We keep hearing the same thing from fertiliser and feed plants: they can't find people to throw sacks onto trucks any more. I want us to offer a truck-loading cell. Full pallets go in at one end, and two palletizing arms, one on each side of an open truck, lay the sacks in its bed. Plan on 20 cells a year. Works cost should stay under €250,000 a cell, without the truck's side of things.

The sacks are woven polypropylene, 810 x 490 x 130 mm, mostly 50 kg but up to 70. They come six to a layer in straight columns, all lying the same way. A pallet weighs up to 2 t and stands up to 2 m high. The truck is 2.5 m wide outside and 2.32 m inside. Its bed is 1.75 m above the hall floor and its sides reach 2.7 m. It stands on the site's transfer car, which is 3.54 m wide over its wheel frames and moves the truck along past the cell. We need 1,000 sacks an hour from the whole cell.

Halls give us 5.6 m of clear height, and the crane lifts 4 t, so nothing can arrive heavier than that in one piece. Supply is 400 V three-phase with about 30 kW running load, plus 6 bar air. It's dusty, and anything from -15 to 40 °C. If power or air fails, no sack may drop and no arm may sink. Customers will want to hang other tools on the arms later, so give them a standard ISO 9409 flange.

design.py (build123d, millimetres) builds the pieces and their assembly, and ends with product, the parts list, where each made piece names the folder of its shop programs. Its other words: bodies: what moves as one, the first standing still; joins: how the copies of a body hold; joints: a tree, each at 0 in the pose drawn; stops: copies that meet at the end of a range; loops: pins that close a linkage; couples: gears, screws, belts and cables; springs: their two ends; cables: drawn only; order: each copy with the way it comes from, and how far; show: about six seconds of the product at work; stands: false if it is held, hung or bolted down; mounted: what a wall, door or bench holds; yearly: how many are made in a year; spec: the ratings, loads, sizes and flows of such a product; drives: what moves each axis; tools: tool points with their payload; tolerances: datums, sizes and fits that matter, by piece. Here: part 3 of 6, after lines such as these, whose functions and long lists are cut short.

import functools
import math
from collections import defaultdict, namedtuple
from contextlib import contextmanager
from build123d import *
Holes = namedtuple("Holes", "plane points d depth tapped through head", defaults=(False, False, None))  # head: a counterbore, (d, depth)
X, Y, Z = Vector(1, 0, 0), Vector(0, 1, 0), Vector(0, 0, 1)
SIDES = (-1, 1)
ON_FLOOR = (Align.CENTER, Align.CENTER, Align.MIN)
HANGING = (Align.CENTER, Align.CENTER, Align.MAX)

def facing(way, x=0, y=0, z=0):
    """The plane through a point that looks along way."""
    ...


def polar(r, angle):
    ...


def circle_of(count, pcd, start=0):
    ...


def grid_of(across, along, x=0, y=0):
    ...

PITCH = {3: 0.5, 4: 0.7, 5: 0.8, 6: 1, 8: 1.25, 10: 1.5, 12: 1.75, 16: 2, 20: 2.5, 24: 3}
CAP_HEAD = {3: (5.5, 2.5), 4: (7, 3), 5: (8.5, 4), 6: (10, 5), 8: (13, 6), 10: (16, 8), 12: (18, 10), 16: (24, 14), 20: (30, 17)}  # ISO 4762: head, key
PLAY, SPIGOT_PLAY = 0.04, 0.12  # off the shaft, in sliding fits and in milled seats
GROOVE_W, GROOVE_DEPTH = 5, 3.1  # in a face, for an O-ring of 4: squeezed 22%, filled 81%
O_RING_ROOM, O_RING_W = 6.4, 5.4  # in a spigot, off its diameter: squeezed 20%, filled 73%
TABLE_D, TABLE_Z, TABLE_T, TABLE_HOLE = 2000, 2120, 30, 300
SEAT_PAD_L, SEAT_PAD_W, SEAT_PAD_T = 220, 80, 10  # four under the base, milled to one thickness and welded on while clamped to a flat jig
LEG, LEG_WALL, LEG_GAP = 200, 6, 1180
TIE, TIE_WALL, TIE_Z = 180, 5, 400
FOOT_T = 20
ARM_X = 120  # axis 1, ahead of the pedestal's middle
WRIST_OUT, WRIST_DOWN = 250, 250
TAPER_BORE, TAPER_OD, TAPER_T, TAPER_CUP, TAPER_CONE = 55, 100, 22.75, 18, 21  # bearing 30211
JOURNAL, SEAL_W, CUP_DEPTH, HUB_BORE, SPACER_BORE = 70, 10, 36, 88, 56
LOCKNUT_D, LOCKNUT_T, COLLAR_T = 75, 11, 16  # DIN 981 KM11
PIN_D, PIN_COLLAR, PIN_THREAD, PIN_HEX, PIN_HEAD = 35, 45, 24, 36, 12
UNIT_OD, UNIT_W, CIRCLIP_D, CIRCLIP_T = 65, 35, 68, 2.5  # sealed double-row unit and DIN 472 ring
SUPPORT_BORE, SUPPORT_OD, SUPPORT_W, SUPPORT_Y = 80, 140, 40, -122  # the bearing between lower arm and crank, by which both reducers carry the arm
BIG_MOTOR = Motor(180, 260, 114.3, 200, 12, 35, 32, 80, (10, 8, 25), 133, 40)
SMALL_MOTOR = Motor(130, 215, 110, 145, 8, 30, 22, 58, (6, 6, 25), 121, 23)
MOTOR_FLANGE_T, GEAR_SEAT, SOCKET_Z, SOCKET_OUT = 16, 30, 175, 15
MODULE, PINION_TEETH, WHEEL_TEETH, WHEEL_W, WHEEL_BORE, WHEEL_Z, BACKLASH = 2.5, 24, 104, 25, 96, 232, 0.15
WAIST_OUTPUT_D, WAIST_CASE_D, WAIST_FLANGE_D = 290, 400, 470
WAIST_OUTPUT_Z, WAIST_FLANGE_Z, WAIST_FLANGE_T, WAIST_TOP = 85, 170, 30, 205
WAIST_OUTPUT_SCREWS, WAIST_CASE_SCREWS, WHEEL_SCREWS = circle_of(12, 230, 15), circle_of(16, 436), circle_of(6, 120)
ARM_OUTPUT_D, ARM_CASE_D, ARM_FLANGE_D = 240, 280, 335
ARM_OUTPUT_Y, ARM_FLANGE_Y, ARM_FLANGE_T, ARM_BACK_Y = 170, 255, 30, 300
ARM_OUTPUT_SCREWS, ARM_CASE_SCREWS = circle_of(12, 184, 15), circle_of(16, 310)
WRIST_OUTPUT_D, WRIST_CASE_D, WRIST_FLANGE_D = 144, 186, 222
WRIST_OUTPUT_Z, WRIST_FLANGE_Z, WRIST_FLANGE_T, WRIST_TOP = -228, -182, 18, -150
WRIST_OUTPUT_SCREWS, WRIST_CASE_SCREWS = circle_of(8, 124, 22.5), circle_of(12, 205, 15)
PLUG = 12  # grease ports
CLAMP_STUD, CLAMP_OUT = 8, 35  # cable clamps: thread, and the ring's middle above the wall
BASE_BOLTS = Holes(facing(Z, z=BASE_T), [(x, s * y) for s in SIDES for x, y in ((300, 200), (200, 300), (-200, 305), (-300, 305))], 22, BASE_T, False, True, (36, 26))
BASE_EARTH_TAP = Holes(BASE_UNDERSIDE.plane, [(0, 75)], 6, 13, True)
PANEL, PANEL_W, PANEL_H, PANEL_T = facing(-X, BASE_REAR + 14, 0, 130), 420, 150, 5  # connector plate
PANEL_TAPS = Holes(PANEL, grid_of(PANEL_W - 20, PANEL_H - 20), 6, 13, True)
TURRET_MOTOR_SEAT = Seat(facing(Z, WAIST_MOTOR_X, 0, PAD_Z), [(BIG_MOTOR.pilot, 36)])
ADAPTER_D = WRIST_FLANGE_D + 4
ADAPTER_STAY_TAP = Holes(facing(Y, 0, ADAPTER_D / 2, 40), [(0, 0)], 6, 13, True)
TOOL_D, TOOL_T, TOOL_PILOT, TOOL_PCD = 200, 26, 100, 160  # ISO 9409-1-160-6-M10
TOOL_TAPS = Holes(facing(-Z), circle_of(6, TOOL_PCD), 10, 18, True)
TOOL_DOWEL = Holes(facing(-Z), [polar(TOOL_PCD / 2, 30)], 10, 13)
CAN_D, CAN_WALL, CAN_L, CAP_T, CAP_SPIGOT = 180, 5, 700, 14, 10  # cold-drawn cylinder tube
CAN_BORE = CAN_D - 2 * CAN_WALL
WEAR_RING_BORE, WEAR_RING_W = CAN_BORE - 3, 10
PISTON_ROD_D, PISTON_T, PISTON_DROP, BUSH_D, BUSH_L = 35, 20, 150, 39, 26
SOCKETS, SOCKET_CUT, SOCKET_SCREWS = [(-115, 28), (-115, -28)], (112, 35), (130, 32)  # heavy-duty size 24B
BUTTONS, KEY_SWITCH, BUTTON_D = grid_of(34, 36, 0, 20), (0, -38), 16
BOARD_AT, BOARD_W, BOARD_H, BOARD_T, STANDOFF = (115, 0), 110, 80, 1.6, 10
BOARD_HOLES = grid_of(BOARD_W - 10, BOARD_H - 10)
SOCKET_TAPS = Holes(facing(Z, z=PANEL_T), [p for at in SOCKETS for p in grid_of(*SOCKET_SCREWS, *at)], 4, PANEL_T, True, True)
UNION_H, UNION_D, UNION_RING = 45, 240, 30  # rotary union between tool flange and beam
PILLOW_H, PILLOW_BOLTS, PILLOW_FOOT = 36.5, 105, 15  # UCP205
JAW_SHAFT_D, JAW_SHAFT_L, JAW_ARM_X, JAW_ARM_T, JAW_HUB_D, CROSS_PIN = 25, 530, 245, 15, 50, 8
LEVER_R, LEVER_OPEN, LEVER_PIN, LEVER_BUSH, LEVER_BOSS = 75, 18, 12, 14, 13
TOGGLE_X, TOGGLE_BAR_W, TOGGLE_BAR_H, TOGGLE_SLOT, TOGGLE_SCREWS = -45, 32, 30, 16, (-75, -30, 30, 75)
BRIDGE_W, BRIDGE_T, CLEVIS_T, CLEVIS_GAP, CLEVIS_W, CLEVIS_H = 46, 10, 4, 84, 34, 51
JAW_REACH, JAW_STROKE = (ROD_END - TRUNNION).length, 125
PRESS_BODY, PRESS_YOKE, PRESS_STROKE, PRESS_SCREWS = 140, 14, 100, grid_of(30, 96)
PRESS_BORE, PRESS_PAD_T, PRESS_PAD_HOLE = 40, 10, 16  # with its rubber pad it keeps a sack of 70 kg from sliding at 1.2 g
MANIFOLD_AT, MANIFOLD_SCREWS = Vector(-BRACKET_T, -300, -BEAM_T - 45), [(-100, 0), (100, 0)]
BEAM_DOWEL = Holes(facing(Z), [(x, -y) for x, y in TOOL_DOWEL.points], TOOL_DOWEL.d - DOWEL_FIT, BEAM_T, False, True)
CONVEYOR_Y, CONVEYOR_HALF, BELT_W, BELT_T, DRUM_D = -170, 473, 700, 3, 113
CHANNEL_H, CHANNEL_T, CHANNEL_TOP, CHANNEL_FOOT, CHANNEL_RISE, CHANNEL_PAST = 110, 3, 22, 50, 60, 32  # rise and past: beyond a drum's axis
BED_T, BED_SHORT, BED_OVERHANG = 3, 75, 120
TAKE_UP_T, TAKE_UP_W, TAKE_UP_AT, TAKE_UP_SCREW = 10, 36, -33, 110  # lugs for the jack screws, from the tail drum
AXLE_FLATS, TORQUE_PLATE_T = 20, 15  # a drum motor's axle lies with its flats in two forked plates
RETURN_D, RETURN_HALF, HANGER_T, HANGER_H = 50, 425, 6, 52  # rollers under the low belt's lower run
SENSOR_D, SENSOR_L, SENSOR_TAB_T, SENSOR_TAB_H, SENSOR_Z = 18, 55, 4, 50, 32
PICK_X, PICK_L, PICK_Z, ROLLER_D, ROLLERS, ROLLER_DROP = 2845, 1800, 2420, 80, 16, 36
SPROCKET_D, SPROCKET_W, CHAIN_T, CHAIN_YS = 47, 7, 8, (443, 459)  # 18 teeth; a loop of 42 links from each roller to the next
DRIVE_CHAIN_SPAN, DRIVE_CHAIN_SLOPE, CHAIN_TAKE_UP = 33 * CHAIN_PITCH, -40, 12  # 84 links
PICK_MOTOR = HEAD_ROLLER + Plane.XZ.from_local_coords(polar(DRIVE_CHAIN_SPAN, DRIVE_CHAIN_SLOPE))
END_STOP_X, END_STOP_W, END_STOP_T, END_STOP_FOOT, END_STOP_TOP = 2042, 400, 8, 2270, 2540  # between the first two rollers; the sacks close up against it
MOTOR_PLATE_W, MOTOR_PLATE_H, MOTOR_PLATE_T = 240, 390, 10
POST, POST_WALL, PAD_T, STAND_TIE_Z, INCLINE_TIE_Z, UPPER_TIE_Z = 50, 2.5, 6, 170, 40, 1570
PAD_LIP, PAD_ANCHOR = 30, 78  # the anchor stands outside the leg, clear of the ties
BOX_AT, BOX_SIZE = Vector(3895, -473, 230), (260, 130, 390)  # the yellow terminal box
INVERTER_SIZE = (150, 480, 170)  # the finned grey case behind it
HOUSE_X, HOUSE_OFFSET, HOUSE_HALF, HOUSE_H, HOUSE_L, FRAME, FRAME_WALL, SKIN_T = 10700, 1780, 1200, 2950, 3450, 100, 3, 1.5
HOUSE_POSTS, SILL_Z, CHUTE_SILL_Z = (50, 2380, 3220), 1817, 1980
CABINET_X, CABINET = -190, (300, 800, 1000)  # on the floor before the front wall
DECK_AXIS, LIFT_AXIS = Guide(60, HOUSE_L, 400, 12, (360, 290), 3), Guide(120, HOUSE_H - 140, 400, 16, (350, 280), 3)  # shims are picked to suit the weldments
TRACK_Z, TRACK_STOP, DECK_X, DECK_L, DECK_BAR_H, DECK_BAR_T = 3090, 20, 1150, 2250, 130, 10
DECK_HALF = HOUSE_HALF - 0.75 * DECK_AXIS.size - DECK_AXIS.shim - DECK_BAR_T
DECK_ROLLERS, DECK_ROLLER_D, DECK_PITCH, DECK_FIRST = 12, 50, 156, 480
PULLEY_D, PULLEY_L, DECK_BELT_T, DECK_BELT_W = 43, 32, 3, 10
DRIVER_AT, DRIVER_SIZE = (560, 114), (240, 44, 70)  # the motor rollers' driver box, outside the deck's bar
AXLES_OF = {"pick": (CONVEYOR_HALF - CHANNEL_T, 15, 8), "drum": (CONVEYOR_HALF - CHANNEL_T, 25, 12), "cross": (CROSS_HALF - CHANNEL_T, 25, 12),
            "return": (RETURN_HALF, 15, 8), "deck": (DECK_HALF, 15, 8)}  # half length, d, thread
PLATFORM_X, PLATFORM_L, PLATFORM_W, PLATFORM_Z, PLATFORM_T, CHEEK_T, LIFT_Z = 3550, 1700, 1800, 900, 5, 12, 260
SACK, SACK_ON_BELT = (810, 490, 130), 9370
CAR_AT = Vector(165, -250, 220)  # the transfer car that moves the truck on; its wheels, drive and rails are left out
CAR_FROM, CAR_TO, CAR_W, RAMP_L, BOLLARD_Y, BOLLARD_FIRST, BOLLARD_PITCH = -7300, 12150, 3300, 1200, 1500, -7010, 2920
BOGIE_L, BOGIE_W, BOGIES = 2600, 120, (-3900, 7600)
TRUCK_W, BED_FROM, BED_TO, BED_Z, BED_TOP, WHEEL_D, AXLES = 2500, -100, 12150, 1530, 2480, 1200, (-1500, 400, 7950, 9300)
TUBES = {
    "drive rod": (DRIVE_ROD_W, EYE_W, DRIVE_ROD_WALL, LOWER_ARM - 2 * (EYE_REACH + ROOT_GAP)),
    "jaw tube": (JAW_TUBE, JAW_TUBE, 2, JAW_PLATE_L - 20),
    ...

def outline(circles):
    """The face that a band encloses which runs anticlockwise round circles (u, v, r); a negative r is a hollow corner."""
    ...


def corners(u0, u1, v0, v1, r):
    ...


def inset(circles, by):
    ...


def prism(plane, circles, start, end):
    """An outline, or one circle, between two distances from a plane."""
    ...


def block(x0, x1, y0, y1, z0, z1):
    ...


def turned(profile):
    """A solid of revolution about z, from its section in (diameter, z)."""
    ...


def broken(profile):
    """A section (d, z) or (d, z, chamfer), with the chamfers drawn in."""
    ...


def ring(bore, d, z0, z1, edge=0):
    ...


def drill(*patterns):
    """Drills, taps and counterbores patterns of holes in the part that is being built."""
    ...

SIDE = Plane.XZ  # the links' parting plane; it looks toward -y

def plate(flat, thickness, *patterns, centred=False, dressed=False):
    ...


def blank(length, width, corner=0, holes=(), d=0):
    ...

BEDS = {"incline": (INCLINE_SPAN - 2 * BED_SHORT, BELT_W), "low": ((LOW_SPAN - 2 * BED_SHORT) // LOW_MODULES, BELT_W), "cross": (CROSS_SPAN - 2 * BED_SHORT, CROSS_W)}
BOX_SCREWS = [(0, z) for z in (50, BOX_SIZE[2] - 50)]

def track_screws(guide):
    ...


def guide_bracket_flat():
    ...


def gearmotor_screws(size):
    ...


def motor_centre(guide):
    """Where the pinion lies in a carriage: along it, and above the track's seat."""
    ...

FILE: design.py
def carriage_screws(guide):
    return [p for row in guide.rows for p in grid_of(row, 0.8 * guide.size, guide.carriage / 2, 1.6 * guide.size)]


def shim_middle(guide, side):
    """The middle of the four screws at one end of a carriage."""
    return guide.carriage / 2 + side * sum(guide.rows) / 4, 1.6 * guide.size


GEARMOTOR, LIFT_GEARMOTOR = 100, 180
LIFT_SHIM_FROM, LIFT_SHIM_L = 40, 155  # from the gear motor's shaft
GEARMOTOR_SCREW = {GEARMOTOR: (8, 100), LIFT_GEARMOTOR: (12, 200)}
SPLINES, SPLINE_ROOT, SPLINE_D, SPLINE_W = 8, 46, 54, 9  # ISO 14, on the lift's shafts
GEARMOTOR_SHAFT = {GEARMOTOR: 20, LIFT_GEARMOTOR: SPLINE_D}
TAKE_UP_TAP = Holes(facing(Z, z=TAKE_UP_T), [(0, 0)], 10, TAKE_UP_T, True, True)
DECK_ROLLER_Z, DECK_TIE_Z = -28, -38  # from the track's seat
DRIVER_TAPS = Holes(facing(-Z), [(s * 90, 0) for s in SIDES], 8, 12, True)
DECK_ROLLER_XS = [DECK_FIRST + k * DECK_PITCH for k in range(DECK_ROLLERS)]


def motor_plate_flat():
    with BuildSketch() as flat:
        add(blank(MOTOR_PLATE_W, MOTOR_PLATE_H, 5))
        with Locations((0, PICK_MOTOR.Z - PICK_Z - ROLLER_DROP + CHANNEL_H + MOTOR_PLATE_H / 2)), Locations(*gearmotor_screws(GEARMOTOR)):
            SlotCenterToCenter(CHAIN_TAKE_UP, 10, rotation=DRIVE_CHAIN_SLOPE, mode=Mode.SUBTRACT)
    return flat.face()


def torque_plate_flat():
    """Its fork is open toward the belt's head, and the belt pulls the axle home."""
    axle = AXLES_OF["drum"][1]
    with BuildSketch() as flat:
        with Locations((8, 0)):
            RectangleRounded(64, 76, 5)
        with Locations((axle / 2, 0)):
            Rectangle(2 * axle, AXLE_FLATS + 0.3, align=(Align.MAX, Align.CENTER), mode=Mode.SUBTRACT)
    return flat.face()


def shim_flat(guide):
    """It lies under the four screws at one end of a carriage."""
    screws = grid_of((guide.rows[0] - guide.rows[1]) / 2, 0.8 * guide.size)
    return blank(*(2 * v + 2.5 * guide.screw for v in screws[0]), 3, screws, guide.screw + 2)


def lift_shim_flat():
    """It reaches on under two of the gear motor's screws, so that they too clamp the platform's cheek on metal."""
    along, above = motor_centre(LIFT_AXIS)
    middle = Vector(shim_middle(LIFT_AXIS, 1))
    carriage = [Vector(p) - middle for p in carriage_screws(LIFT_AXIS) if p[0] > along]
    with BuildSketch() as flat:
        with Locations(Vector(along, above) - middle):
            with Locations((LIFT_SHIM_FROM, 0)):
                RectangleRounded(LIFT_SHIM_L, LIFT_GEARMOTOR, 3, align=(Align.MIN, Align.CENTER))
            with Locations(*[p for p in gearmotor_screws(LIFT_GEARMOTOR) if p[0] > 0]):
                Circle(GEARMOTOR_SCREW[LIFT_GEARMOTOR][0] / 2 + 1, mode=Mode.SUBTRACT)
        with Locations(*carriage):
            Circle(LIFT_AXIS.screw / 2 + 1, mode=Mode.SUBTRACT)
    return flat.face()


def deck_bar_flat():
    with BuildSketch() as flat:
        add(outline(corners(0, DECK_L, DECK_TIE_Z - 22, DECK_BAR_H + 12, 12)))
        with Locations(*carriage_screws(DECK_AXIS)):
            Circle(7, mode=Mode.SUBTRACT)
        with Locations(*[(x, DECK_ROLLER_Z) for x in DECK_ROLLER_XS], *[Vector(DRIVER_AT) + p for p in DRIVER_TAPS.points]):
            Circle(5, mode=Mode.SUBTRACT)
    return flat.face()


def platform_cheek_flat():
    reach = PLATFORM_X + PLATFORM_L - HOUSE_POSTS[2] - FRAME / 2
    with BuildSketch() as flat:
        Polygon((90, 0), (reach - 560, 0), (reach, 200), (reach, 300), (420, 300), (300, LIFT_AXIS.carriage), (90, LIFT_AXIS.carriage), align=None)
        fillet(flat.vertices(), 12)
        with Locations(*[(z, x) for x, z in carriage_screws(LIFT_AXIS)]):
            Circle(9, mode=Mode.SUBTRACT)
        with Locations(motor_centre(LIFT_AXIS)[::-1]):
            Circle(SPLINE_D / 2 + 4, mode=Mode.SUBTRACT)
            with Locations(*gearmotor_screws(LIFT_GEARMOTOR)):
                Circle(7, mode=Mode.SUBTRACT)
    return flat.face()


RETURN_Z, HANGER_Z = -DRUM_D / 2 - BELT_T - RETURN_D / 2, CHANNEL_RISE - CHANNEL_H - HANGER_H / 2  # from the drums' axes
PANEL_LOW = (PAD_T + FRAME, SILL_Z - FRAME / 2)
FLATS = {  # outline and thickness of the plain laser-cut pieces
    "stand pad": (lambda: blank(70, 70 + 2 * PAD_LIP, 8, [(0, PAD_ANCHOR - PAD_LIP)], 14), PAD_T),
    "housing pad": (lambda: blank(FRAME, 180, 8, [(0, 65)], 18), PAD_T),
    "motor plate": (motor_plate_flat, MOTOR_PLATE_T),
    "end stop": (lambda: blank(END_STOP_W, END_STOP_TOP - END_STOP_FOOT, 10), END_STOP_T),
    "torque plate": (torque_plate_flat, TORQUE_PLATE_T),
    "roller hanger": (lambda: blank(50, HANGER_H, 3, [(0, RETURN_Z - HANGER_Z)], 9), HANGER_T),
    "deck shim": (functools.partial(shim_flat, DECK_AXIS), DECK_AXIS.shim),
    "lift shim": (lift_shim_flat, LIFT_AXIS.shim),
    "take-up lug": (lambda: blank(TAKE_UP_W, TAKE_UP_W, 2), TAKE_UP_T),
    "sensor tab": (lambda: blank(36, SENSOR_TAB_H, 3, [(0, SENSOR_Z - SENSOR_TAB_H / 2)], SENSOR_D + 0.5), SENSOR_TAB_T),
    **{f"{name} bed": (functools.partial(blank, *size), BED_T) for name, size in BEDS.items()},
    "guide bracket": (guide_bracket_flat, PAD_T),
    "side panel": (lambda: blank(TUBES["housing side rail"][3] / 2, PANEL_LOW[1] - PANEL_LOW[0]), SKIN_T),  # two to a wall, as sheet is 1500 wide
    "end panel": (lambda: blank(TUBES["housing cross rail"][3] / 2, PANEL_LOW[1] - PANEL_LOW[0]), SKIN_T),
    "upper panel": (lambda: blank(TUBES["housing cross rail"][3], HOUSE_H - SILL_Z - 1.5 * FRAME), SKIN_T),
    "chute panel": (lambda: blank(TUBES["housing cross rail"][3], HOUSE_H - CHUTE_SILL_Z - 1.5 * FRAME), SKIN_T),
    "tall panel": (lambda: blank(HOUSE_H - FRAME - PANEL_LOW[0], TUBES["housing short rail"][3]), SKIN_T),
    "deck bar": (deck_bar_flat, DECK_BAR_T),
    "platform cheek": (platform_cheek_flat, CHEEK_T),
    "platform plate": (lambda: blank(PLATFORM_L / 2, PLATFORM_W), PLATFORM_T),  # in two halves
}


def cut_plate(name, *patterns, centred=True, dressed=False):
    flat, thickness = FLATS[name]
    return plate(flat(), thickness, *patterns, centred=centred, dressed=dressed)


def make_motor_plate():
    return cut_plate("motor plate", centred=False, dressed=True)


def make_end_stop():
    return cut_plate("end stop", dressed=True)


def make_torque_plate():
    return cut_plate("torque plate")


def make_roller_hanger():
    return cut_plate("roller hanger")


def make_deck_shim():
    return cut_plate("deck shim")


def make_lift_shim():
    return cut_plate("lift shim")


def make_take_up_lug():
    return cut_plate("take-up lug", TAKE_UP_TAP, centred=False)


def make_sensor_tab():
    return cut_plate("sensor tab", centred=False)


def make_stand_pad():
    return cut_plate("stand pad")


def make_housing_pad():
    return cut_plate("housing pad")


def make_guide_bracket():
    return cut_plate("guide bracket")


def make_side_panel():
    return cut_plate("side panel")


def make_end_panel():
    return cut_plate("end panel")


def make_upper_panel():
    return cut_plate("upper panel")


def make_chute_panel():
    return cut_plate("chute panel")


def make_tall_panel():
    return cut_plate("tall panel")


def make_deck_bar():
    return cut_plate("deck bar", dressed=True)


def make_platform_cheek():
    return cut_plate("platform cheek", dressed=True)


def make_platform_plate():
    return cut_plate("platform plate", dressed=True)


TRACK_POST_D = 45
TRACK_POST_TAP = Holes(facing(Z, z=TRACK_Z - HOUSE_H), [(0, 0)], 16, 30, True)


def make_track_post():
    with BuildPart() as post:
        Cylinder(TRACK_POST_D / 2, TRACK_Z - HOUSE_H, align=ON_FLOOR)
        drill(TRACK_POST_TAP)
    return post.part


# ---------------------------------------------------------------- bought parts, to their catalogue sizes
def threads_of(*patterns):
    return [{"male": False, "d": h.d, "pitch": PITCH[h.d], "from": list(h.plane.from_local_coords(p)), "to": list(h.plane.from_local_coords((*p, -h.depth)))} for h in patterns for p in h.points]


def thread(d, z0, z1, male=True, pitch=None, plane=Plane.XY):
    return {"male": male, "d": d, "pitch": pitch or PITCH[d], "from": list(plane.offset(z0).origin), "to": list(plane.offset(z1).origin)}


def socket_head(section, key, depth):
    """A screw or plug with a hexagon socket in its upper end."""
    with BuildPart() as screw:
        add(turned(section))
        with BuildSketch(Plane.XY.offset(section[-1][1])):
            RegularPolygon(key / 2, 6, major_radius=False)
        extrude(amount=-depth, mode=Mode.SUBTRACT)
    return screw.part


def make_cap_screw(d, length):
    head, key = CAP_HEAD[d]
    return socket_head(broken([(0, -length), (d, -length), (d, 0), (head, 0), (head, d, d / 10), (0, d)]), key, 0.55 * d)


def make_shoulder_screw(shoulder, stud):
    return socket_head([(0, -shoulder - stud), (10, -shoulder - stud), (10, -shoulder), (LEVER_PIN - PLAY, -shoulder), (LEVER_PIN - PLAY, 0), (18, 0), (18, 9), (0, 9)], 6, 5)


def make_grease_plug():
    return socket_head([(0, -12), (PLUG, -12), (PLUG, 0), (17, 0), (17, 3), (0, 3)], 6, 7)


def make_ring(bore, d, height):
    return turned(ring(bore, d, 0, height, 0.4))


def make_o_ring(groove):
    with BuildPart() as seal:
        Torus(groove / 2 + 2, 2)
    return seal.part


def make_lip_seal(shaft, d):
    return turned([(shaft - PLAY, 2), (shaft + 4, 2), (shaft + 6, SEAL_W - 2.5), (d - 5, SEAL_W - 2.5), (d - 5, 0), (d, 0), (d, SEAL_W), (shaft + 2, SEAL_W), (shaft - PLAY, 4)])


def make_taper_cup():
    return turned([(85, 0), (TAPER_OD, 0), (TAPER_OD, TAPER_CUP), (94, TAPER_CUP)])


def make_taper_cone():
    return turned([(TAPER_BORE, TAPER_T - TAPER_CONE), (85.8, TAPER_T - TAPER_CONE), (93.9, TAPER_CUP), (74, TAPER_CUP + 2), (74, TAPER_T), (TAPER_BORE, TAPER_T)])


def make_eye_bearing_outer():
    return turned([(55, -UNIT_W / 2), (UNIT_OD, -UNIT_W / 2), (UNIT_OD, UNIT_W / 2), (55, UNIT_W / 2), (50, 0)])


def make_eye_bearing_inner():
    return turned([(PIN_D, -UNIT_W / 2), (54.9, -UNIT_W / 2), (49.9, 0), (54.9, UNIT_W / 2), (PIN_D, UNIT_W / 2)])


def support_race(play):
    return [(SUPPORT_OD - 20 + play, 0), (SUPPORT_OD - 14 + play, SUPPORT_W / 2), (SUPPORT_OD - 20 + play, SUPPORT_W)]


def make_support_outer():
    return turned([(SUPPORT_OD, 0), (SUPPORT_OD, SUPPORT_W), *support_race(0.1)[::-1]])


def make_support_inner():
    return turned([(SUPPORT_BORE, 0), *support_race(0), (SUPPORT_BORE, SUPPORT_W)])


def make_wear_ring():
    with BuildPart() as band:
        add(turned(ring(WEAR_RING_BORE, CAN_BORE - 0.2, 0, WEAR_RING_W)))
        Box(CAN_D, 4, 3 * WEAR_RING_W, align=(Align.MIN, Align.CENTER, Align.CENTER), mode=Mode.SUBTRACT)
    return band.part


def make_circlip():
    with BuildPart() as clip:
        add(turned(ring(CIRCLIP_D - 11, CIRCLIP_D, 0, CIRCLIP_T)))
        Box(CIRCLIP_D, 14, 10, align=(Align.MIN, Align.CENTER, Align.CENTER), mode=Mode.SUBTRACT)
    return clip.part


def make_locknut():
    with BuildPart() as nut:
        add(make_ring(TAPER_BORE, LOCKNUT_D, LOCKNUT_T))
        with PolarLocations(LOCKNUT_D / 2, 4):
            Box(6, 7, 3 * LOCKNUT_T, mode=Mode.SUBTRACT)
    return nut.part


def make_balancer_bush():
    return turned([(PISTON_ROD_D + 0.1, 2 - BUSH_L), (BUSH_D + 0.06, 2 - BUSH_L), (BUSH_D + 0.06, 0), (47, 0), (47, 2), (PISTON_ROD_D + 0.1, 2)])


def make_buffer(buffer):
    return turned(broken([(0, -buffer.reach), (buffer.stud, -buffer.reach), (buffer.stud, 0), (buffer.d, 0), (buffer.d, buffer.h, buffer.h / 16), (0, buffer.h)]))


def make_cable_clamp(bore_d):
    """The stud points to -z, and the cables run along x."""
    with BuildPart() as clamp:
        add(turned(ring(0, CLAMP_STUD, -14, CLAMP_OUT)))
        with Locations(facing(X, z=CLAMP_OUT)):
            Cylinder(bore_d / 2 + 5, 20)
            Cylinder(bore_d / 2, 20, mode=Mode.SUBTRACT)
    return clamp.part


def make_grommet(d, wall, lining):
    lip, bore_d = d + 10, d - 2 * lining
    return turned(broken([(bore_d, -wall - 4, 3), (lip, -wall - 4), (lip, -wall), (d, -wall), (d, 0), (lip, 0), (lip, 4), (bore_d, 4, 3)]))


LUG_T, LUG_END, STUD_FACE = 1.5, Vector(24, 0, 3.5), 3


def make_earth_lug():
    with BuildPart() as lug:
        add(prism(Plane.XY, [(0, 0, 6), (14, 0, 3)], 0, LUG_T))
        with Locations(facing(X, *LUG_END)):
            Cylinder(3, 12, align=HANGING)
        Hole(3.2)
    return lug.part


def make_earth_stud():
    return turned([(0, 0), (16, 0), (16, STUD_FACE), (6, STUD_FACE), (6, STUD_FACE + 10), (0, STUD_FACE + 10)])


def motor_socket(motor):
    return facing(X, motor.square / 2 - 3 + SOCKET_OUT, 0, SOCKET_Z)


def plug_length(motor):
    return 2 * motor.socket


def make_motor_plug(motor):
    d, length = motor.socket, plug_length(motor)
    return turned([(0, 10.5), (d, 10.5), (d, 0), (d + 5, 0), (d + 5, length - 12), (d - 1, length - 9), (d - 1, length), (0, length)])


def make_servomotor(motor):
    """Flange on z = 0, shaft toward -z; stator, brake and encoder cap above, and the socket toward +x."""
    body, cap = motor.square - 6, motor.length - 60
    with BuildPart() as case:
        with BuildSketch():
            Rectangle(motor.square, motor.square)
            Circle(motor.pcd / 2 + 1.2 * motor.screw, mode=Mode.INTERSECT)
            with PolarLocations(motor.pcd / 2, 4, 45):
                Circle(0.56 * motor.screw, mode=Mode.SUBTRACT)
        extrude(amount=MOTOR_FLANGE_T)
        with BuildSketch():
            RegularPolygon(body / 2, 8, major_radius=False, rotation=22.5)
        extrude(amount=cap - 2)
        add(turned(broken([(0, -4), (motor.pilot - SPIGOT_PLAY, -4, 0.5), (motor.pilot - SPIGOT_PLAY, 2), (body - 8, 2), (body - 8, cap), (body, cap), (body, motor.length, 8), (0, motor.length)])))
        with Locations(motor_socket(motor)):
            Box(motor.socket + 4, motor.socket + 4, 2 * SOCKET_OUT, align=HANGING)
            Cylinder(motor.socket / 2, 10, align=ON_FLOOR)
        add(turned([(0, -4), (motor.shaft + 8.1, -4), (motor.shaft + 8.1, 24), (0.6 * body + 1, 24), (0.6 * body + 1, cap - 40), (motor.shaft + 0.1, cap - 40), (motor.shaft + 0.1, cap + 21), (0, cap + 21)]), mode=Mode.SUBTRACT)
    return case.part


def make_key(motor):
    w, h, length = motor.key
    with BuildPart() as key:
        with BuildSketch(facing(X, motor.shaft / 2 - 0.62 * h, 0, GEAR_SEAT / 2 - motor.reach)):
            SlotOverall(length, w, rotation=90)
        extrude(amount=h)
    return key.part


def shaft_end_tap(motor):
    return Holes(facing(-Z, z=0.5 - motor.reach), [(0, 0)], 8, 19, True)


def make_servo_rotor(motor):
    rotor, cap = 0.6 * (motor.square - 6), motor.length - 60
    with BuildPart() as shaft:
        add(turned([(0, 0.5 - motor.reach), (motor.shaft, 0.5 - motor.reach), (motor.shaft, GEAR_SEAT - motor.reach), (motor.shaft + 8, GEAR_SEAT - motor.reach), (motor.shaft + 8, 24.1),
                    (rotor, 24.1), (rotor, cap - 40.1), (motor.shaft, cap - 40.1), (motor.shaft, cap + 20), (0, cap + 20)]))
        add(make_key(motor), mode=Mode.SUBTRACT)
        drill(shaft_end_tap(motor))
    return shaft.part


def make_input_gear(motor):
    """The sun gear that comes with a reducer; its teeth aren't drawn."""
    with BuildPart() as gear:
        add(make_ring(motor.shaft, 2 * motor.shaft, GEAR_SEAT))
        Box(motor.shaft / 2 + 0.42 * motor.key[1], motor.key[0], GEAR_SEAT, align=(Align.MIN, Align.CENTER, Align.MIN), mode=Mode.SUBTRACT)
    return gear.part


def main_bearing(d, z0, z1):
    """The raceways between a reducer's carrier and its case."""
    return [(d, z0), (d - 24, z0 + 12), (d - 24, z1 - 12), (d, z1)]


def reducer_case(output, case, flange, z0, z1, flange_z, flange_t, screws, d, seal_z):
    with BuildPart() as piece:
        add(turned([(case - SPIGOT_PLAY, z0), (case - SPIGOT_PLAY, flange_z), (flange, flange_z), (flange, flange_z + flange_t), (case - SPIGOT_PLAY, flange_z + flange_t), (case - SPIGOT_PLAY, z1), *main_bearing(output + 0.1, z0, z1)[::-1]]))
        add(turned(ring(case - O_RING_ROOM, case, seal_z - O_RING_W / 2, seal_z + O_RING_W / 2)), mode=Mode.SUBTRACT)
        drill(Holes(facing(Z, z=flange_z + flange_t), screws, d, flange_t, False, True))
    return piece.part


def reducer_carrier(output, face, z0, z1, bore_d, bore_z, holes):
    with BuildPart() as piece:
        add(turned([(0, face), (output - SPIGOT_PLAY, face), *main_bearing(output - SPIGOT_PLAY, z0, z1), (0, z1)]))
        add(turned(ring(0, bore_d, bore_z, z1)), mode=Mode.SUBTRACT)
        drill(holes)
    return piece.part


WAIST_SEAL_Z, ARM_SEAL_Y, WRIST_SEAL_Z = WAIST_FLANGE_Z + 10, ARM_BACK_Y - 7, WRIST_FLANGE_Z + 10
WAIST_CARRIER_TAPS = Holes(facing(-Z, z=WAIST_OUTPUT_Z), WAIST_OUTPUT_SCREWS, 16, 30, True)
WAIST_INPUT_TAPS = Holes(facing(Z, z=WHEEL_Z), WHEEL_SCREWS, 8, 18, True)
ARM_CARRIER_HOLES = Holes(facing(Z, z=ARM_BACK_Y), ARM_OUTPUT_SCREWS, 17.5, ARM_BACK_Y - ARM_OUTPUT_Y, False, True, (26, 18))
WRIST_CARRIER_TAPS = Holes(facing(-Z, z=WRIST_OUTPUT_Z), WRIST_OUTPUT_SCREWS, 10, 17, True)


def make_waist_reducer_case():
    return reducer_case(WAIST_OUTPUT_D, WAIST_CASE_D, WAIST_FLANGE_D, WAIST_OUTPUT_Z + 15, WAIST_TOP, WAIST_FLANGE_Z - WAIST_FLANGE_T, WAIST_FLANGE_T, WAIST_CASE_SCREWS, 13.5, WAIST_SEAL_Z)


def make_waist_reducer_carrier():
    with BuildPart() as carrier:
        add(reducer_carrier(WAIST_OUTPUT_D, WAIST_OUTPUT_Z, WAIST_OUTPUT_Z + 15, WAIST_TOP, 110.1, WAIST_OUTPUT_Z, WAIST_CARRIER_TAPS))
        add(turned(ring(0, 130.1, 149.9, 180.1)), mode=Mode.SUBTRACT)  # the input's bearings
    return carrier.part


def make_waist_reducer_input():
    with BuildPart() as hub:
        add(turned([(80, 120), (110, 120), (110, 150), (130, 150), (130, 180), (110, 180), (110, WAIST_TOP + 0.1), (140, WAIST_TOP + 0.1), (140, WHEEL_Z), (WHEEL_BORE - 0.02, WHEEL_Z), (WHEEL_BORE - 0.02, WHEEL_Z + 12), (80, WHEEL_Z + 12)]))
        drill(WAIST_INPUT_TAPS)
    return hub.part


def make_arm_reducer_case():
    return reducer_case(ARM_OUTPUT_D, ARM_CASE_D, ARM_FLANGE_D, ARM_OUTPUT_Y + 15, ARM_BACK_Y, ARM_FLANGE_Y, ARM_FLANGE_T, ARM_CASE_SCREWS, 13.5, ARM_SEAL_Y)


def make_arm_reducer_carrier():
    return reducer_carrier(ARM_OUTPUT_D, ARM_OUTPUT_Y, ARM_OUTPUT_Y + 15, ARM_BACK_Y, 2 * BIG_MOTOR.shaft + 1, ARM_OUTPUT_Y + 60, ARM_CARRIER_HOLES)


def make_wrist_reducer_case():
    return reducer_case(WRIST_OUTPUT_D, WRIST_CASE_D, WRIST_FLANGE_D, WRIST_OUTPUT_Z + 22, WRIST_TOP, WRIST_FLANGE_Z - WRIST_FLANGE_T, WRIST_FLANGE_T, WRIST_CASE_SCREWS, 9, WRIST_SEAL_Z)


def make_wrist_reducer_carrier():
    return reducer_carrier(WRIST_OUTPUT_D, WRIST_OUTPUT_Z, WRIST_OUTPUT_Z + 22, WRIST_TOP, 2 * SMALL_MOTOR.shaft + 1, WRIST_OUTPUT_Z + 28, WRIST_CARRIER_TAPS)


def make_socket():
    with BuildPart() as housing:
        extrude(blank(140, 43, 4, grid_of(*SOCKET_SCREWS), 4.5), 5)
        extrude(blank(118, 41, 4), 28)
        extrude(blank(SOCKET_CUT[0] - 2, SOCKET_CUT[1] - 2, 3), -20)
        with Locations((0, 0, 28)), GridLocations(17, 0, 6, 1):
            Box(14, 30, 24, mode=Mode.SUBTRACT)
    return housing.part


SWITCH_BODY = [(0, -30), (12, -30), (12, -18), (BUTTON_D, -18), (BUTTON_D, 0), (19, 0)]


def make_release_button():
    """The button lies below its collar."""
    return turned([*SWITCH_BODY, (19, 6), (14, 6), (14, 3), (0, 3)])


def make_key_switch():
    with BuildPart() as switch:
        add(turned([*SWITCH_BODY, (19, 8), (0, 8)]))
        add(block(-1, 1, -4, 4, 2, 8), mode=Mode.SUBTRACT)
    return switch.part


def hexagon(across, height, hole, depth, stud=0):
    with BuildPart() as piece:
        with BuildSketch():
            RegularPolygon(across / 2, 6, major_radius=False)
        extrude(amount=height)
        with Locations((0, 0, height)):
            Cylinder(hole / 2, depth, align=HANGING, mode=Mode.SUBTRACT)
        if stud:
            Cylinder(hole / 2, stud, align=HANGING)
    return piece.part


def make_nut(d, across, height):
    return hexagon(across, height, d, height)


def make_jack_screw():
    with BuildPart() as screw:
        with BuildSketch():
            RegularPolygon(8, 6, major_radius=False)
        extrude(amount=6.4)
        Cylinder(5, TAKE_UP_SCREW, align=HANGING)
    return screw.part


def make_standoff():
    return hexagon(5.5, STANDOFF, 3, 7, 5)


def union_race(play):
    return [(TOOL_D + play, -UNION_RING - 2), (TOOL_D - 12 + play, -UNION_RING / 2), (TOOL_D + play, -2)]


def make_union_rotor():
    """It hangs under the tool flange at z = 0, with a spigot into the flange and one into the beam."""
    pilot = TOOL_PILOT - SPIGOT_PLAY
    with BuildPart() as rotor:
        add(turned(broken([(60, -UNION_H - 5), (pilot, -UNION_H - 5, 1), (pilot, -UNION_H), (TOOL_D, -UNION_H), *union_race(0), (TOOL_D, 0), (pilot, 0), (pilot, 7, 1), (60, 7)])))
        drill(Holes(facing(Z), TOOL_TAPS.points, 11, UNION_H, False, True), Holes(facing(Z), BEAM_DOWEL.points, TOOL_DOWEL.d + PLAY, UNION_H, False, True))
    return rotor.part


STAY_SCREW = facing(Y, 0, UNION_D / 2 - 1, WRIST_DOWN + WRIST_FLANGE_Z + ADAPTER_STAY_TAP.plane.origin.Z)

def make_union_ring():
    """The standing ring, with the stay that keeps it from turning."""
    top = STAY_SCREW.origin.Z + 6
    with BuildPart() as stator:
        add(block(-12, 12, ADAPTER_D / 2 - 2, STAY_SCREW.origin.Y, -3, top))
        add(turned(ring(0, ADAPTER_D, -3, top)), mode=Mode.SUBTRACT)
        add(turned([(UNION_D, -UNION_RING - 2), (UNION_D, -2), *union_race(0.1)[::-1]]))
        drill(Holes(STAY_SCREW, [(0, 0)], 6.6, 7, False, True))
    return stator.part


def make_pillow_block():
    """The shaft lies along z, the foot toward +y."""
    with BuildPart() as housing:
        add(block(-70, 70, PILLOW_H - PILLOW_FOOT, PILLOW_H, -19, 19))
        Cylinder(34.5, 27)
        Sphere(26.05, mode=Mode.SUBTRACT)
        drill(Holes(facing(Y, y=PILLOW_H), [(s * PILLOW_BOLTS / 2, 0) for s in SIDES], 13, PILLOW_FOOT, False, True))
    return housing.part


INSERT_TAP = Holes(facing(-Y, 0, -JAW_SHAFT_D / 2 - 5, 16.3), [(0, 0)], 5, 5, True, True)


def make_set_screw(d):
    return socket_head([(0, -d), (0.7 * d, -d), (d, -0.84 * d), (d, 0), (0, 0)], d / 2, 0.4 * d)


def make_pillow_insert():
    with BuildPart() as insert:
        Sphere(26)
        Box(60, 60, 17, mode=Mode.INTERSECT)
        add(turned(ring(0, 34, -14.3, 19.8)))
        Cylinder(JAW_SHAFT_D / 2, 40, mode=Mode.SUBTRACT)
        drill(INSERT_TAP)
    return insert.part


CYLINDER_TAPS = [Holes(facing(X * s, s * (CLEVIS_GAP - 1) / 2), [(0, 0)], 10, 11, True, True) for s in SIDES]
CYLINDER_BORE, CYLINDER_D = 50, 56
CYLINDER_NOSE, CYLINDER_TAIL, FORK_HALF, CLEVIS_SHOULDER, CLEVIS_STUD = 95, 110, 17, 25, 16
PISTON_FRONT, PISTON_BACK = CYLINDER_NOSE - 32, CYLINDER_NOSE - 57
FORK_TAP = Holes(facing(X, -TOGGLE_SLOT / 2, 0, JAW_REACH), [(0, 0)], 10, CLEVIS_STUD, True, True)


def make_jaw_cylinder():
    """The trunnions lie on x; the rod points to +z and is drawn fully out."""
    with BuildPart() as barrel:
        add(turned(ring(0, CYLINDER_D, -CYLINDER_TAIL, CYLINDER_NOSE, 3)))
        Cylinder(CYLINDER_D / 2 + 6, 24)
        Cylinder(11, CLEVIS_GAP - 1, rotation=(0, 90, 0))
        add(turned([(0, PISTON_BACK - JAW_STROKE), (CYLINDER_BORE, PISTON_BACK - JAW_STROKE), (CYLINDER_BORE, PISTON_FRONT), (20.1, PISTON_FRONT), (20.1, CYLINDER_NOSE), (0, CYLINDER_NOSE)]), mode=Mode.SUBTRACT)
        drill(*CYLINDER_TAPS)
    return barrel.part


def make_jaw_cylinder_rod():
    with BuildPart() as rod:
        add(turned([(0, PISTON_BACK), (CYLINDER_BORE - 0.1, PISTON_BACK), (CYLINDER_BORE - 0.1, PISTON_FRONT), (20, PISTON_FRONT), (20, JAW_REACH - 34), (0, JAW_REACH - 34)]))
        add(block(FORK_HALF - CLEVIS_SHOULDER - CLEVIS_STUD, FORK_HALF, -13, 13, JAW_REACH - 44, JAW_REACH + 14))
        add(block(-TOGGLE_SLOT / 2, TOGGLE_SLOT / 2, -13, 13, JAW_REACH - 32, JAW_REACH + 14), mode=Mode.SUBTRACT)
        drill(Holes(facing(X, FORK_HALF, 0, JAW_REACH), [(0, 0)], LEVER_PIN, 10, False, True), FORK_TAP)
    return rod.part


PRESS_TAPS = Holes(facing(Z), PRESS_SCREWS, 8, 18, True)
YOKE_TAPS = Holes(facing(-Z, z=-PRESS_BODY - PRESS_YOKE), PRESS_SCREWS, 8, PRESS_YOKE - 1, True, True)


def make_hold_down_cylinder():
    with BuildPart() as body:
        Box(PRESS_BORE + 12, 112, PRESS_BODY, align=HANGING)
        add(turned([(0, -PRESS_BODY), (16.1, -PRESS_BODY), (16.1, -25 - PRESS_STROKE), (PRESS_BORE, -25 - PRESS_STROKE), (PRESS_BORE, -10), (0, -10)]), mode=Mode.SUBTRACT)
        with GridLocations(0, 70, 1, 2):
            Cylinder(8.05, PRESS_BODY, align=HANGING, mode=Mode.SUBTRACT)
        drill(PRESS_TAPS)
    return body.part


def make_hold_down_rod():
    with BuildPart() as slide:
        add(block(-22, 22, -55, 55, -PRESS_BODY - PRESS_YOKE, -PRESS_BODY - 1))
        add(turned([(0, -PRESS_BODY - 2), (16, -PRESS_BODY - 2), (16, -25), (PRESS_BORE - 0.1, -25), (PRESS_BORE - 0.1, -10), (0, -10)]))
        with Locations((0, 0, -2)), GridLocations(0, 70, 1, 2):
            Cylinder(8, PRESS_BODY, align=HANGING)
        drill(YOKE_TAPS)
    return slide.part


MANIFOLD_TAPS = Holes(facing(Z), MANIFOLD_SCREWS, 6, 12, True)
MANIFOLD_L, MANIFOLD_W, MANIFOLD_H = 220, 60, 55


def make_valve_manifold():
    with BuildPart() as manifold:
        Box(MANIFOLD_L, MANIFOLD_W, 25, align=HANGING)
        with GridLocations(45, 0, 4, 1):
            Box(40, MANIFOLD_W, MANIFOLD_H, align=HANGING)
        drill(MANIFOLD_TAPS)
    return manifold.part


DRIVE_CHAIN_Y = -CONVEYOR_HALF + 10 + MOTOR_PLATE_T + 0.9 * GEARMOTOR + 16


def axle_taps(kind):
    half, _, screw = AXLES_OF[kind]
    return [Holes(facing(Z * s, z=s * half), [(0, 0)], screw, 2 * screw, True) for s in SIDES]


def make_axle(kind, motor=0):
    """The standing part of a roller or drum; motor: the diameter of the stator and gearbox on it."""
    half, d, _ = AXLES_OF[kind]
    with BuildPart() as axle:
        Cylinder(d / 2, 2 * half)
        Cylinder((motor or d + 10) / 2, 400)
        drill(*axle_taps(kind))
    return axle.part


def make_drum_motor_axle(kind):
    half, d, _ = AXLES_OF[kind]
    with BuildPart() as axle:
        add(make_axle(kind, 100))
        with Locations(*[(0, y, z) for y, z in grid_of(AXLE_FLATS + d, 2 * half)]):
            Box(2 * d, d, 2 * TORQUE_PLATE_T + 10, mode=Mode.SUBTRACT)
    return axle.part


def make_shell(kind, d, half):
    axle = AXLES_OF[kind][1] + 0.1
    return turned([(axle, -half), (d, -half), (d, half), (axle, half), (axle, 200.1), (d - 6, 200.1), (d - 6, -200.1), (axle, -200.1)])


def make_pick_roller(sprockets):
    with BuildPart() as roller:
        add(make_shell("pick", ROLLER_D, 335))
        add(turned(ring(AXLES_OF["pick"][1] + 0.1, 28, -CHAIN_YS[1] - 8, CHAIN_YS[1] + 8)))
        for y in sprockets:
            add(turned(ring(20, SPROCKET_D, y - SPROCKET_W / 2, y + SPROCKET_W / 2)))
    return roller.part


DECK_SHELL_HALF = DECK_HALF - 16


def make_deck_roller():
    """A pulley for two ribbed belts is let into one end; its grooves aren't drawn"""
    with BuildPart() as roller:
        add(make_shell("deck", DECK_ROLLER_D, DECK_SHELL_HALF))
        add(turned(ring(PULLEY_D, DECK_ROLLER_D + 2, DECK_SHELL_HALF - PULLEY_L - 3, DECK_SHELL_HALF - 3)), mode=Mode.SUBTRACT)
    return roller.part


def make_band(span, d, thickness, width):
    """A belt or chain round two equal wheels, the first at the origin."""
    with BuildPart() as band:
        with BuildSketch(), Locations((span / 2, 0)):
            SlotCenterToCenter(span, d + 2 * thickness)
            SlotCenterToCenter(span, d, mode=Mode.SUBTRACT)
        extrude(amount=width / 2, both=True)
    return band.part


def output_shaft(size, z0, z1):
    """The small gearmotor's shaft has a flat, and the lift's is splined."""
    with BuildPart() as shaft:
        add(turned(ring(0, GEARMOTOR_SHAFT[size], z0, z1)))
        if size == GEARMOTOR:
            add(block(0.08 * size, size, -size, size, 4, z1), mode=Mode.SUBTRACT)
        else:
            with BuildSketch(Plane.XY.offset(4)):
                Circle(SPLINE_D)
                Circle(SPLINE_ROOT / 2, mode=Mode.SUBTRACT)
                with PolarLocations(SPLINE_D / 2, SPLINES):
                    Rectangle(SPLINE_D / 2, SPLINE_W, mode=Mode.SUBTRACT)
            extrude(amount=z1, dir=Z, mode=Mode.SUBTRACT)
    return shaft.part


def make_gearmotor(size):
    """Angle gearbox behind z = 0, with the motor toward +y."""
    with BuildPart() as case:
        extrude(blank(size, size, 8, gearmotor_screws(size), 1.125 * GEARMOTOR_SCREW[size][0]), -0.9 * size)
        with Locations(facing(Y, 0, size / 2, -0.45 * size)):
            add(turned(broken([(0, 0), (0.6 * size, 0), (0.6 * size, 0.2 * size), (0.86 * size, 0.2 * size, 3), (0.86 * size, 1.7 * size, 10), (0, 1.7 * size)])))
        add(turned([(0, -0.7 * size), (0.6 * size, -0.7 * size), (0.6 * size, -0.2 * size), (GEARMOTOR_SHAFT[size] + 0.1, -0.2 * size), (GEARMOTOR_SHAFT[size] + 0.1, 0), (0, 0)]), mode=Mode.SUBTRACT)
    return case.part


def make_gearmotor_shaft(size):
    with BuildPart() as shaft:
        add(output_shaft(size, -0.5 * size, 0.7 * size))
        add(turned(ring(0, 0.6 * size - 0.1, 0.1 - 0.7 * size, -0.1 - 0.2 * size)))
    return shaft.part


def make_wheel(size, d, width, at):
    """A sprocket or rack pinion at its place on a gearmotor's shaft; the teeth aren't drawn"""
    with BuildPart() as wheel:
        add(turned(ring(0, d, at - width / 2, at + width / 2)))
        add(output_shaft(size, 0, size), mode=Mode.SUBTRACT)
    return wheel.part


SPROCKET_TAP = Holes(facing(X, 13, 0, 26), [(0, 0)], 5, 5, True, True)


def make_drive_sprocket():
    with BuildPart() as sprocket:
        add(make_wheel(GEARMOTOR, SPROCKET_D, SPROCKET_W, 16))
        add(make_wheel(GEARMOTOR, 28, 16, 24))
        drill(SPROCKET_TAP)
    return sprocket.part


def track_holes(guide):
    if guide is DECK_AXIS:
        return Holes(facing(Z, z=guide.size), track_screws(guide), 17.5, guide.size, False, True, (26, 20))
    return Holes(facing(-Z), track_screws(guide), 16, 30, True)


def track_body(guide, play=0):
    w = guide.size
    with BuildPart() as body:
        add(block(0, guide.length, -w / 2 - play, w / 2 + play, -play, w + play))
        with Locations(*[(0, s * w / 2, 0.75 * w) for s in SIDES]):
            Box(2 * guide.length, 0.2 * w - 2 * play, 0.2 * w - 2 * play, mode=Mode.SUBTRACT)
    return body.part


def make_track(guide):
    w = guide.size
    with BuildPart() as track:
        add(track_body(guide))
        for x in (0, guide.length - TRACK_STOP):
            add(block(x, x + TRACK_STOP, -w / 2, w / 2, 0, 1.4 * w))
        drill(track_holes(guide))
    return track.part


def carriage_taps(guide, size):
    x, z = motor_centre(guide)
    patterns = (carriage_screws(guide), guide.screw), ([(x + u, z + v) for u, v in gearmotor_screws(size)], GEARMOTOR_SCREW[size][0])
    return [Holes(facing(Y * s, y=s * 0.75 * guide.size), [(u, -s * v) for u, v in points], d, 0.25 * guide.size, True, True) for s in SIDES for points, d in patterns]


def make_carriage(guide, size):
    w, centre = guide.size, motor_centre(guide)
    with BuildPart() as carriage:
        add(block(0, guide.carriage, -0.75 * w, 0.75 * w, 0.55 * w, 2.35 * w))
        add(track_body(guide, 0.05), mode=Mode.SUBTRACT)
        add(prism(SIDE, [(*centre, 0.6 * w)], -0.15 * w - 0.1, 0.15 * w + 0.1), mode=Mode.SUBTRACT)
        add(prism(SIDE, [(*centre, GEARMOTOR_SHAFT[size] / 2 + 0.05)], -w, w), mode=Mode.SUBTRACT)
        drill(*carriage_taps(guide, size))
    return carriage.part


def make_rack_pinion(guide, size):
    return make_wheel(size, 1.1 * guide.size - 0.4, 0.3 * guide.size, 0.75 * guide.size)


TERMINAL_TAPS = Holes(facing(-X, 0, POST / 2), [(y, -z) for y, z in BOX_SCREWS], 8, 12, True)


def make_terminal_box():
    with BuildPart() as box:
        Box(*BOX_SIZE, align=Align.MIN)
        fillet(box.edges().filter_by(Axis.Y), 8)
        drill(TERMINAL_TAPS)
    return box.part


def make_inverter_case():
    width, length, height = INVERTER_SIZE
    with BuildPart() as case, Locations((BOX_SIZE[0] / 2, BOX_SIZE[1] + length / 2, BOX_SIZE[2] / 2)):
        Box(width, length, height)
        with Locations(*[(0, 10, s * height / 2) for s in SIDES]), GridLocations(22, 0, 6, 1):
            Box(14, length - 60, 40, mode=Mode.SUBTRACT)
    return case.part


def make_cabinet():
    """Its door looks toward -x."""
    depth, width, height = CABINET
    with BuildPart() as cabinet:
        Box(depth, width, height, align=ON_FLOOR)
        add(prism(facing(-X, -depth / 2, 0, height / 2), corners(15 - width / 2, width / 2 - 15, 15 - height / 2, height / 2 - 100, 8), 0, 18))
    return cabinet.part


def make_roller_driver():
    with BuildPart() as box:
        Box(*DRIVER_SIZE, align=ON_FLOOR)
        drill(DRIVER_TAPS)
    return box.part


def make_photo_eye():
    """It looks along z, and its collar lies on z = 0."""
    return turned(broken([(0, -SENSOR_L), (12, -SENSOR_L, 1), (12, -40), (SENSOR_D, -40), (SENSOR_D, 0), (24, 0), (24, 6, 1), (0, 6)]))


def make_end_cap(size, wall):
    inside = size - 2 * wall
    with BuildPart() as cap:
        extrude(blank(size, size, 2 * wall), 4, dir=Z)
        extrude(blank(inside, inside, wall), 20, dir=-Z)
        Box(inside - 6, inside - 6, 20, align=HANGING, mode=Mode.SUBTRACT)
    return cap.part


def make_sack():
    with BuildPart() as sack:
        Box(*SACK, align=ON_FLOOR)
        fillet(sack.edges(), 35)
    return sack.part


def make_truck():
    """Cab, chassis and open bed with ribbed sides"""
    half, cab_front, cab_rear = TRUCK_W / 2, -3000, -520
    with BuildPart() as truck:
        add(prism(SIDE, [(cab_front + 120, 720, 120), (cab_rear - 60, 660, 60), (cab_rear - 120, 3800, 120), (cab_front + 800, 3480, 250), (cab_front + 300, 2950, 150), (cab_front + 200, 2000, 200)], -half, half))
        fillet([e for f in truck.faces().filter_by(Axis.Y) for e in f.edges()], 55)
        for s in SIDES:
            add(prism(SIDE.offset(s * half), corners(cab_front + 420, cab_front + 1380, 2150, 2850, 90), -40, 40), mode=Mode.SUBTRACT)
            door, wall = corners(cab_front + 330, cab_front + 1560, 1330, 2930, 110), SIDE.offset(s * half)
            with BuildPart(mode=Mode.SUBTRACT):  # the door's seam
                add(prism(wall, door, -15, 15))
                add(prism(wall, inset(door, 16), -15, 15), mode=Mode.SUBTRACT)
            for x0, x1, z0, z1 in ((1230, 1470, 1690, 1790), (300, 760, 700, 860), (300, 760, 980, 1140)):  # handle and steps
                add(prism(wall, corners(cab_front + x0, cab_front + x1, z0, z1, 20), -50, 50), mode=Mode.SUBTRACT)
        add(prism(Plane.YZ, corners(160 - half, half - 160, 2150, 2900, 90), cab_front - 50, cab_front + 190), mode=Mode.SUBTRACT)
        add(prism(Plane.XY, corners(cab_front + 800, cab_front + 1350, -400, 400, 50), 3680, 4000), mode=Mode.SUBTRACT)
        add(prism(Plane.YZ, corners(90 - half, half - 90, 1500, 3680, 150), cab_rear - 300, cab_rear + 50), mode=Mode.SUBTRACT)  # between the spoilers
        add(prism(Plane.XY, corners(cab_rear - 340, cab_rear - 120, 480, 900, 35), 1450, 3450))  # air intake
        add(block(BED_FROM, BED_TO, -half, half, BED_Z - 180, BED_TOP))
        add(block(BED_FROM + 90, BED_TO, 90 - half, half - 90, BED_Z, BED_TOP), mode=Mode.SUBTRACT)
        with Locations(*[((BED_FROM + BED_TO) / 2, s * y, (BED_Z + BED_TOP) / 2) for s in SIDES for y in (half, half - 90)]), GridLocations(400, 0, 29, 1):
            Box(220, 56, BED_TOP - BED_Z - 140, mode=Mode.SUBTRACT)
        add(block(cab_rear - 100, BED_TO - 60, -450, 450, WHEEL_D / 2, BED_Z - 170))
        add(block(AXLES[1] + 1000, AXLES[2] - 900, 40 - half, half - 40, 620, 1000))
        add(block(BED_TO - 200, BED_TO - 40, -half, half, 620, 850))
        for s in SIDES:
            add(prism(SIDE.offset(s * 950), [(AXLES[0], WHEEL_D / 2, WHEEL_D / 2 + 90)], -400, 400), mode=Mode.SUBTRACT)
        for x in AXLES:
            add(prism(SIDE, [(x, WHEEL_D / 2, 90)], -600, 600), mode=Mode.SUBTRACT)
    return truck.part


def make_truck_deck():
    return block(CAR_FROM, CAR_TO, -CAR_W / 2, CAR_W / 2, -CAR_AT.Z, 0)


def make_bogie():
    """The side frame of one of the transfer car's wheel sets."""
    with BuildPart() as bogie:
        Box(BOGIE_L, BOGIE_W, CAR_AT.Z - 20, align=ON_FLOOR)
        with Locations((0, BOGIE_W / 2, CAR_AT.Z / 2 - 10)), GridLocations(BOGIE_L / 3, 0, 3, 1):
            Box(BOGIE_L / 3 - 30, BOGIE_W, CAR_AT.Z - 60, mode=Mode.SUBTRACT)
    return bogie.part


def make_ramp():
    with BuildPart() as ramp:
        with BuildSketch(SIDE):
            Polygon((0, -CAR_AT.Z), (RAMP_L, -CAR_AT.Z), (RAMP_L, 10 - CAR_AT.Z), (0, 0), align=None)
        extrude(amount=CAR_W / 2, both=True)
    return ramp.part


def make_bollard():
    return turned(broken([(0, 0), (160, 0), (160, 900, 5), (0, 900)]))


def make_truck_wheels():
    wheel = [(180, 750), (WHEEL_D, 750, 50), (WHEEL_D, TRUCK_W / 2 - 10, 50), (680, TRUCK_W / 2 - 10), (560, TRUCK_W / 2 - 110), (0, TRUCK_W / 2 - 110)]
    return turned(broken([(p[0], -p[1], *p[2:]) for p in wheel[::-1]] + wheel))


# ---------------------------------------------------------------- putting it together
PLACES, BODIES, SCREWS = defaultdict(list), defaultdict(list, floor=[]), set()
JOINS, JOINTS, LOOPS, COUPLES, STOPS, SPRINGS, DRIVES, TOOLS, CABLES, MOUNTED = ([] for _ in range(10))
ORDER = [[]]  # the steps of the cell, and of the groups that are being built aside


class Station:
    """One machine of a line. It notes each copy's place and body, and the step at which it goes in."""

    def __init__(self, line, origin):
        self.line, self.origin = line, Vector(origin)

    def own(self, name):
        return name if name == "floor" else f"{self.line} {name}"

    def point(self, at):
        return [round(v, 3) for v in self.origin + Vector(at)]

    def place(self, piece, at, body="floor"):
        PLACES[piece].append(Pos(self.origin) * (at.location if isinstance(at, Plane) else at))
        BODIES[self.own(body)].append(f"{piece}-{len(PLACES[piece])}")
        return BODIES[self.own(body)][-1]

    def step(self, names, way, travel, onward=()):
        words = {"path": [list(move) for move in (way * travel, *onward)]} if onward else {"from": [round(v, 5) for v in way], "travel": travel}
        ORDER[-1].append({"put": names, **words})
        return names

    def put(self, piece, at, body="floor", way=Z, travel=100, **joins):
        """One copy in a step of its own; joins such as weld=[copies] are to what is there."""
        name, = self.step([self.place(piece, at, body)], way, travel)
        JOINS.extend([name, other, kind] for kind, others in joins.items() for other in others)
        return name

    def unit(self, at, way, travel, *parts):
        """The parts (piece, body) of a bought unit, which go in together."""
        return self.step([self.place(piece, at, body) for piece, body in parts], way, travel)

    def screws(self, d, length, plane, points, body="floor", onward=()):
        SCREWS.add((d, length))
        self.step([self.place(f"Cap screw M{d}x{length}", plane.location * Pos(*p), body) for p in points], plane.z_dir, length + 2, onward)

    @contextmanager
    def group(self, name, *moves):
        """What is put within is built aside. moves: its way out of its place."""
        ORDER.append([])
        yield
        steps = ORDER.pop()
        ORDER[-1] += [{"group": self.own(name), "steps": steps}, {"put": ["@" + self.own(name)], "path": [list(move) for move in moves]}]

    def joint(self, name, on, moves, at, axis, kind="hinge", **words):
        JOINTS.append({"name": self.own(name), "type": kind, "on": self.own(on), "moves": self.own(moves), "at": self.point(at), "axis": list(axis), **words})

    def loop(self, first, second, at, axis):
        LOOPS.append({"between": [self.own(first), self.own(second)], "at": self.point(at), "axis": list(axis)})

    def couple(self, follows, drive, between, **words):
        COUPLES.append({"follows": self.own(follows), "drive": self.own(drive), "between": between, **words})

    def drive(self, joint, by, rated, peak, speed, **words):
        DRIVES.append({"joint": self.own(joint), "by": by, "rated": rated, "peak": peak, "speed": speed, **words})

    def stops(self, joint, ends, between):
        STOPS.extend({"joint": self.own(joint), "at": end, "between": between} for end in ends)

    def cable(self, d, finish, *through):
        CABLES.append({"d": d, "finish": finish, "through": [[self.own(body), self.point(at), [round(v, 3) for v in way]] for body, at, way in headed(through)]})


def headed(through):
    """A cable's way from (body, point) or (body, point, direction); a direction left out follows the neighbours."""
    points = [Vector(p[1]) for p in through]
    legs = [(b - a).normalized() for a, b in zip(points, points[1:])]
    return [(p[0], at, Vector(p[2] if len(p) > 2 else a + b).normalized()) for p, at, a, b in zip(through, points, legs[:1] + legs, legs + legs[-1:])]


def frame(origin, z, x):
    return Plane(origin, x_dir=x, z_dir=z)


def build_pedestal(s):
    legs, top_z = [], TABLE_Z - SEAT_PAD_T - TABLE_T
    for k, (x, y) in enumerate(grid_of(LEG_GAP, LEG_GAP)):
        MOUNTED.append(s.put("Pedestal foot", Pos(x, y) * Rot(0, 0, 180 + 90 * k)))
        legs.append(s.put("Pedestal leg", Pos(x, y, FOOT_T), weld=MOUNTED[-1:]))
    for z in (TIE_Z, top_z - TIE / 2):
        ties = [s.put("Pedestal tie", Rot(0, 0, 90 * k) * frame(((LEG_GAP - LEG) / 2, LEG_GAP / 2, z), -X, Y).location, way=Vector(polar(1, 90 + 90 * k)), travel=LEG, weld=[legs[k], legs[(k + 1) % 4]]) for k in range(4)]
    joists = [s.put("Pedestal joist", frame((-TUBES["pedestal joist"][3] / 2, side * 250, top_z - 75), X, Y), travel=LEG, weld=ties[1::2]) for side in SIDES]
    far = s.put("Pedestal top", Pos(0, 0, top_z), weld=[*legs[:2], ties[0], joists[1]])
    halves = s.put("Pedestal top", facing(-Z, z=top_z + TABLE_T), weld=[*legs[2:], ties[2], joists[0], far]), far
    for (x, y), (u, v) in zip(BASE_BOLTS.points[::2], BASE_BOLTS.points[1::2]):
        s.put("Seat pad", frame((ARM_X + (x + u) / 2, (y + v) / 2, top_z + TABLE_T), Z, (u - x, v - y, 0)), weld=[halves[y > 0]])
    s.put("Edge trim", Pos(ARM_X, 0, top_z + TABLE_T), travel=40)  # the twist loop of the harness hangs over it
    return halves


def build_connector_plate(s):
    out, face = PANEL.z_dir, PANEL.offset(PANEL_T)
    inside = Plane(PANEL.location * Pos(*BOARD_AT) * Rot(180, 0, 0))
    with s.group("connector plate", out * 80):
        s.put("Connector plate", PANEL)
        s.step([s.place("Harness socket", face.location * Pos(*p)) for p in SOCKETS], out, 30)
        s.screws(4, 10, face.offset(5), SOCKET_TAPS.points)
        s.step([s.place("Brake release button", face.location * Pos(*p)) for p in BUTTONS], out, 40)
        s.put("Release key switch", face.location * Pos(*KEY_SWITCH), way=out, travel=40)
        s.step([s.place("Button nut", PANEL.location * Pos(*p, -3)) for p in (*BUTTONS, KEY_SWITCH)], -out, 40)
        s.step([s.place("Standoff", inside.location * Pos(*p)) for p in BOARD_HOLES], -out, 10)
        s.put("Brake board", inside.offset(STANDOFF), way=-out)
        s.screws(3, 6, inside.offset(STANDOFF + BOARD_T), BOARD_HOLES)
    s.screws(6, 16, face, PANEL_TAPS.points)


def build_motor(s, name, size, gear, plane, on, clock=0):
    """A servomotor with its keyed gear, on a seat that looks along the plane. Gives case, rotor and gear."""
    motor, rotor, out = {"Arm": BIG_MOTOR, "Wrist": SMALL_MOTOR}[size], f"{name} rotor", plane.z_dir
    s.put(f"{size} face O-ring", plane.offset(-GROOVE_DEPTH / 2), on, out, 20)
    with s.group(f"{name} motor", out * (motor.reach + 30)):
        shaft = Plane(plane.location * Rot(0, 0, clock))
        parts = s.step([s.place(f"{size} servomotor", plane, on), s.place(f"{size} servomotor rotor", shaft, rotor)], out, 10)
        s.put(f"{size} motor key", shaft, rotor, shaft.x_dir, 20)
        wheel = s.put(gear, shaft.offset(-motor.reach), rotor, -out, 40)
        end = Plane(plane.offset(-motor.reach).location * Rot(180, 0, 0))
        s.put(f"{size} gear washer", end, rotor, -out, 10)
        s.screws(8, 20, end.offset(3), [(0, 0)], rotor)
    s.screws(motor.screw, motor.screw_length, plane.offset(MOTOR_FLANGE_T), circle_of(4, motor.pcd, 45), on)
    s.joint(rotor, on, rotor, plane.origin, Z if abs(out.Z) else Y)
    return *parts, wheel


BASE_LUG = frame(BASE_EARTH_TAP.plane.from_local_coords(BASE_EARTH_TAP.points[0]), -Z, -X)
WAIST_MOTOR = frame(TURRET_MOTOR_SEAT.plane.origin, Z, Y)
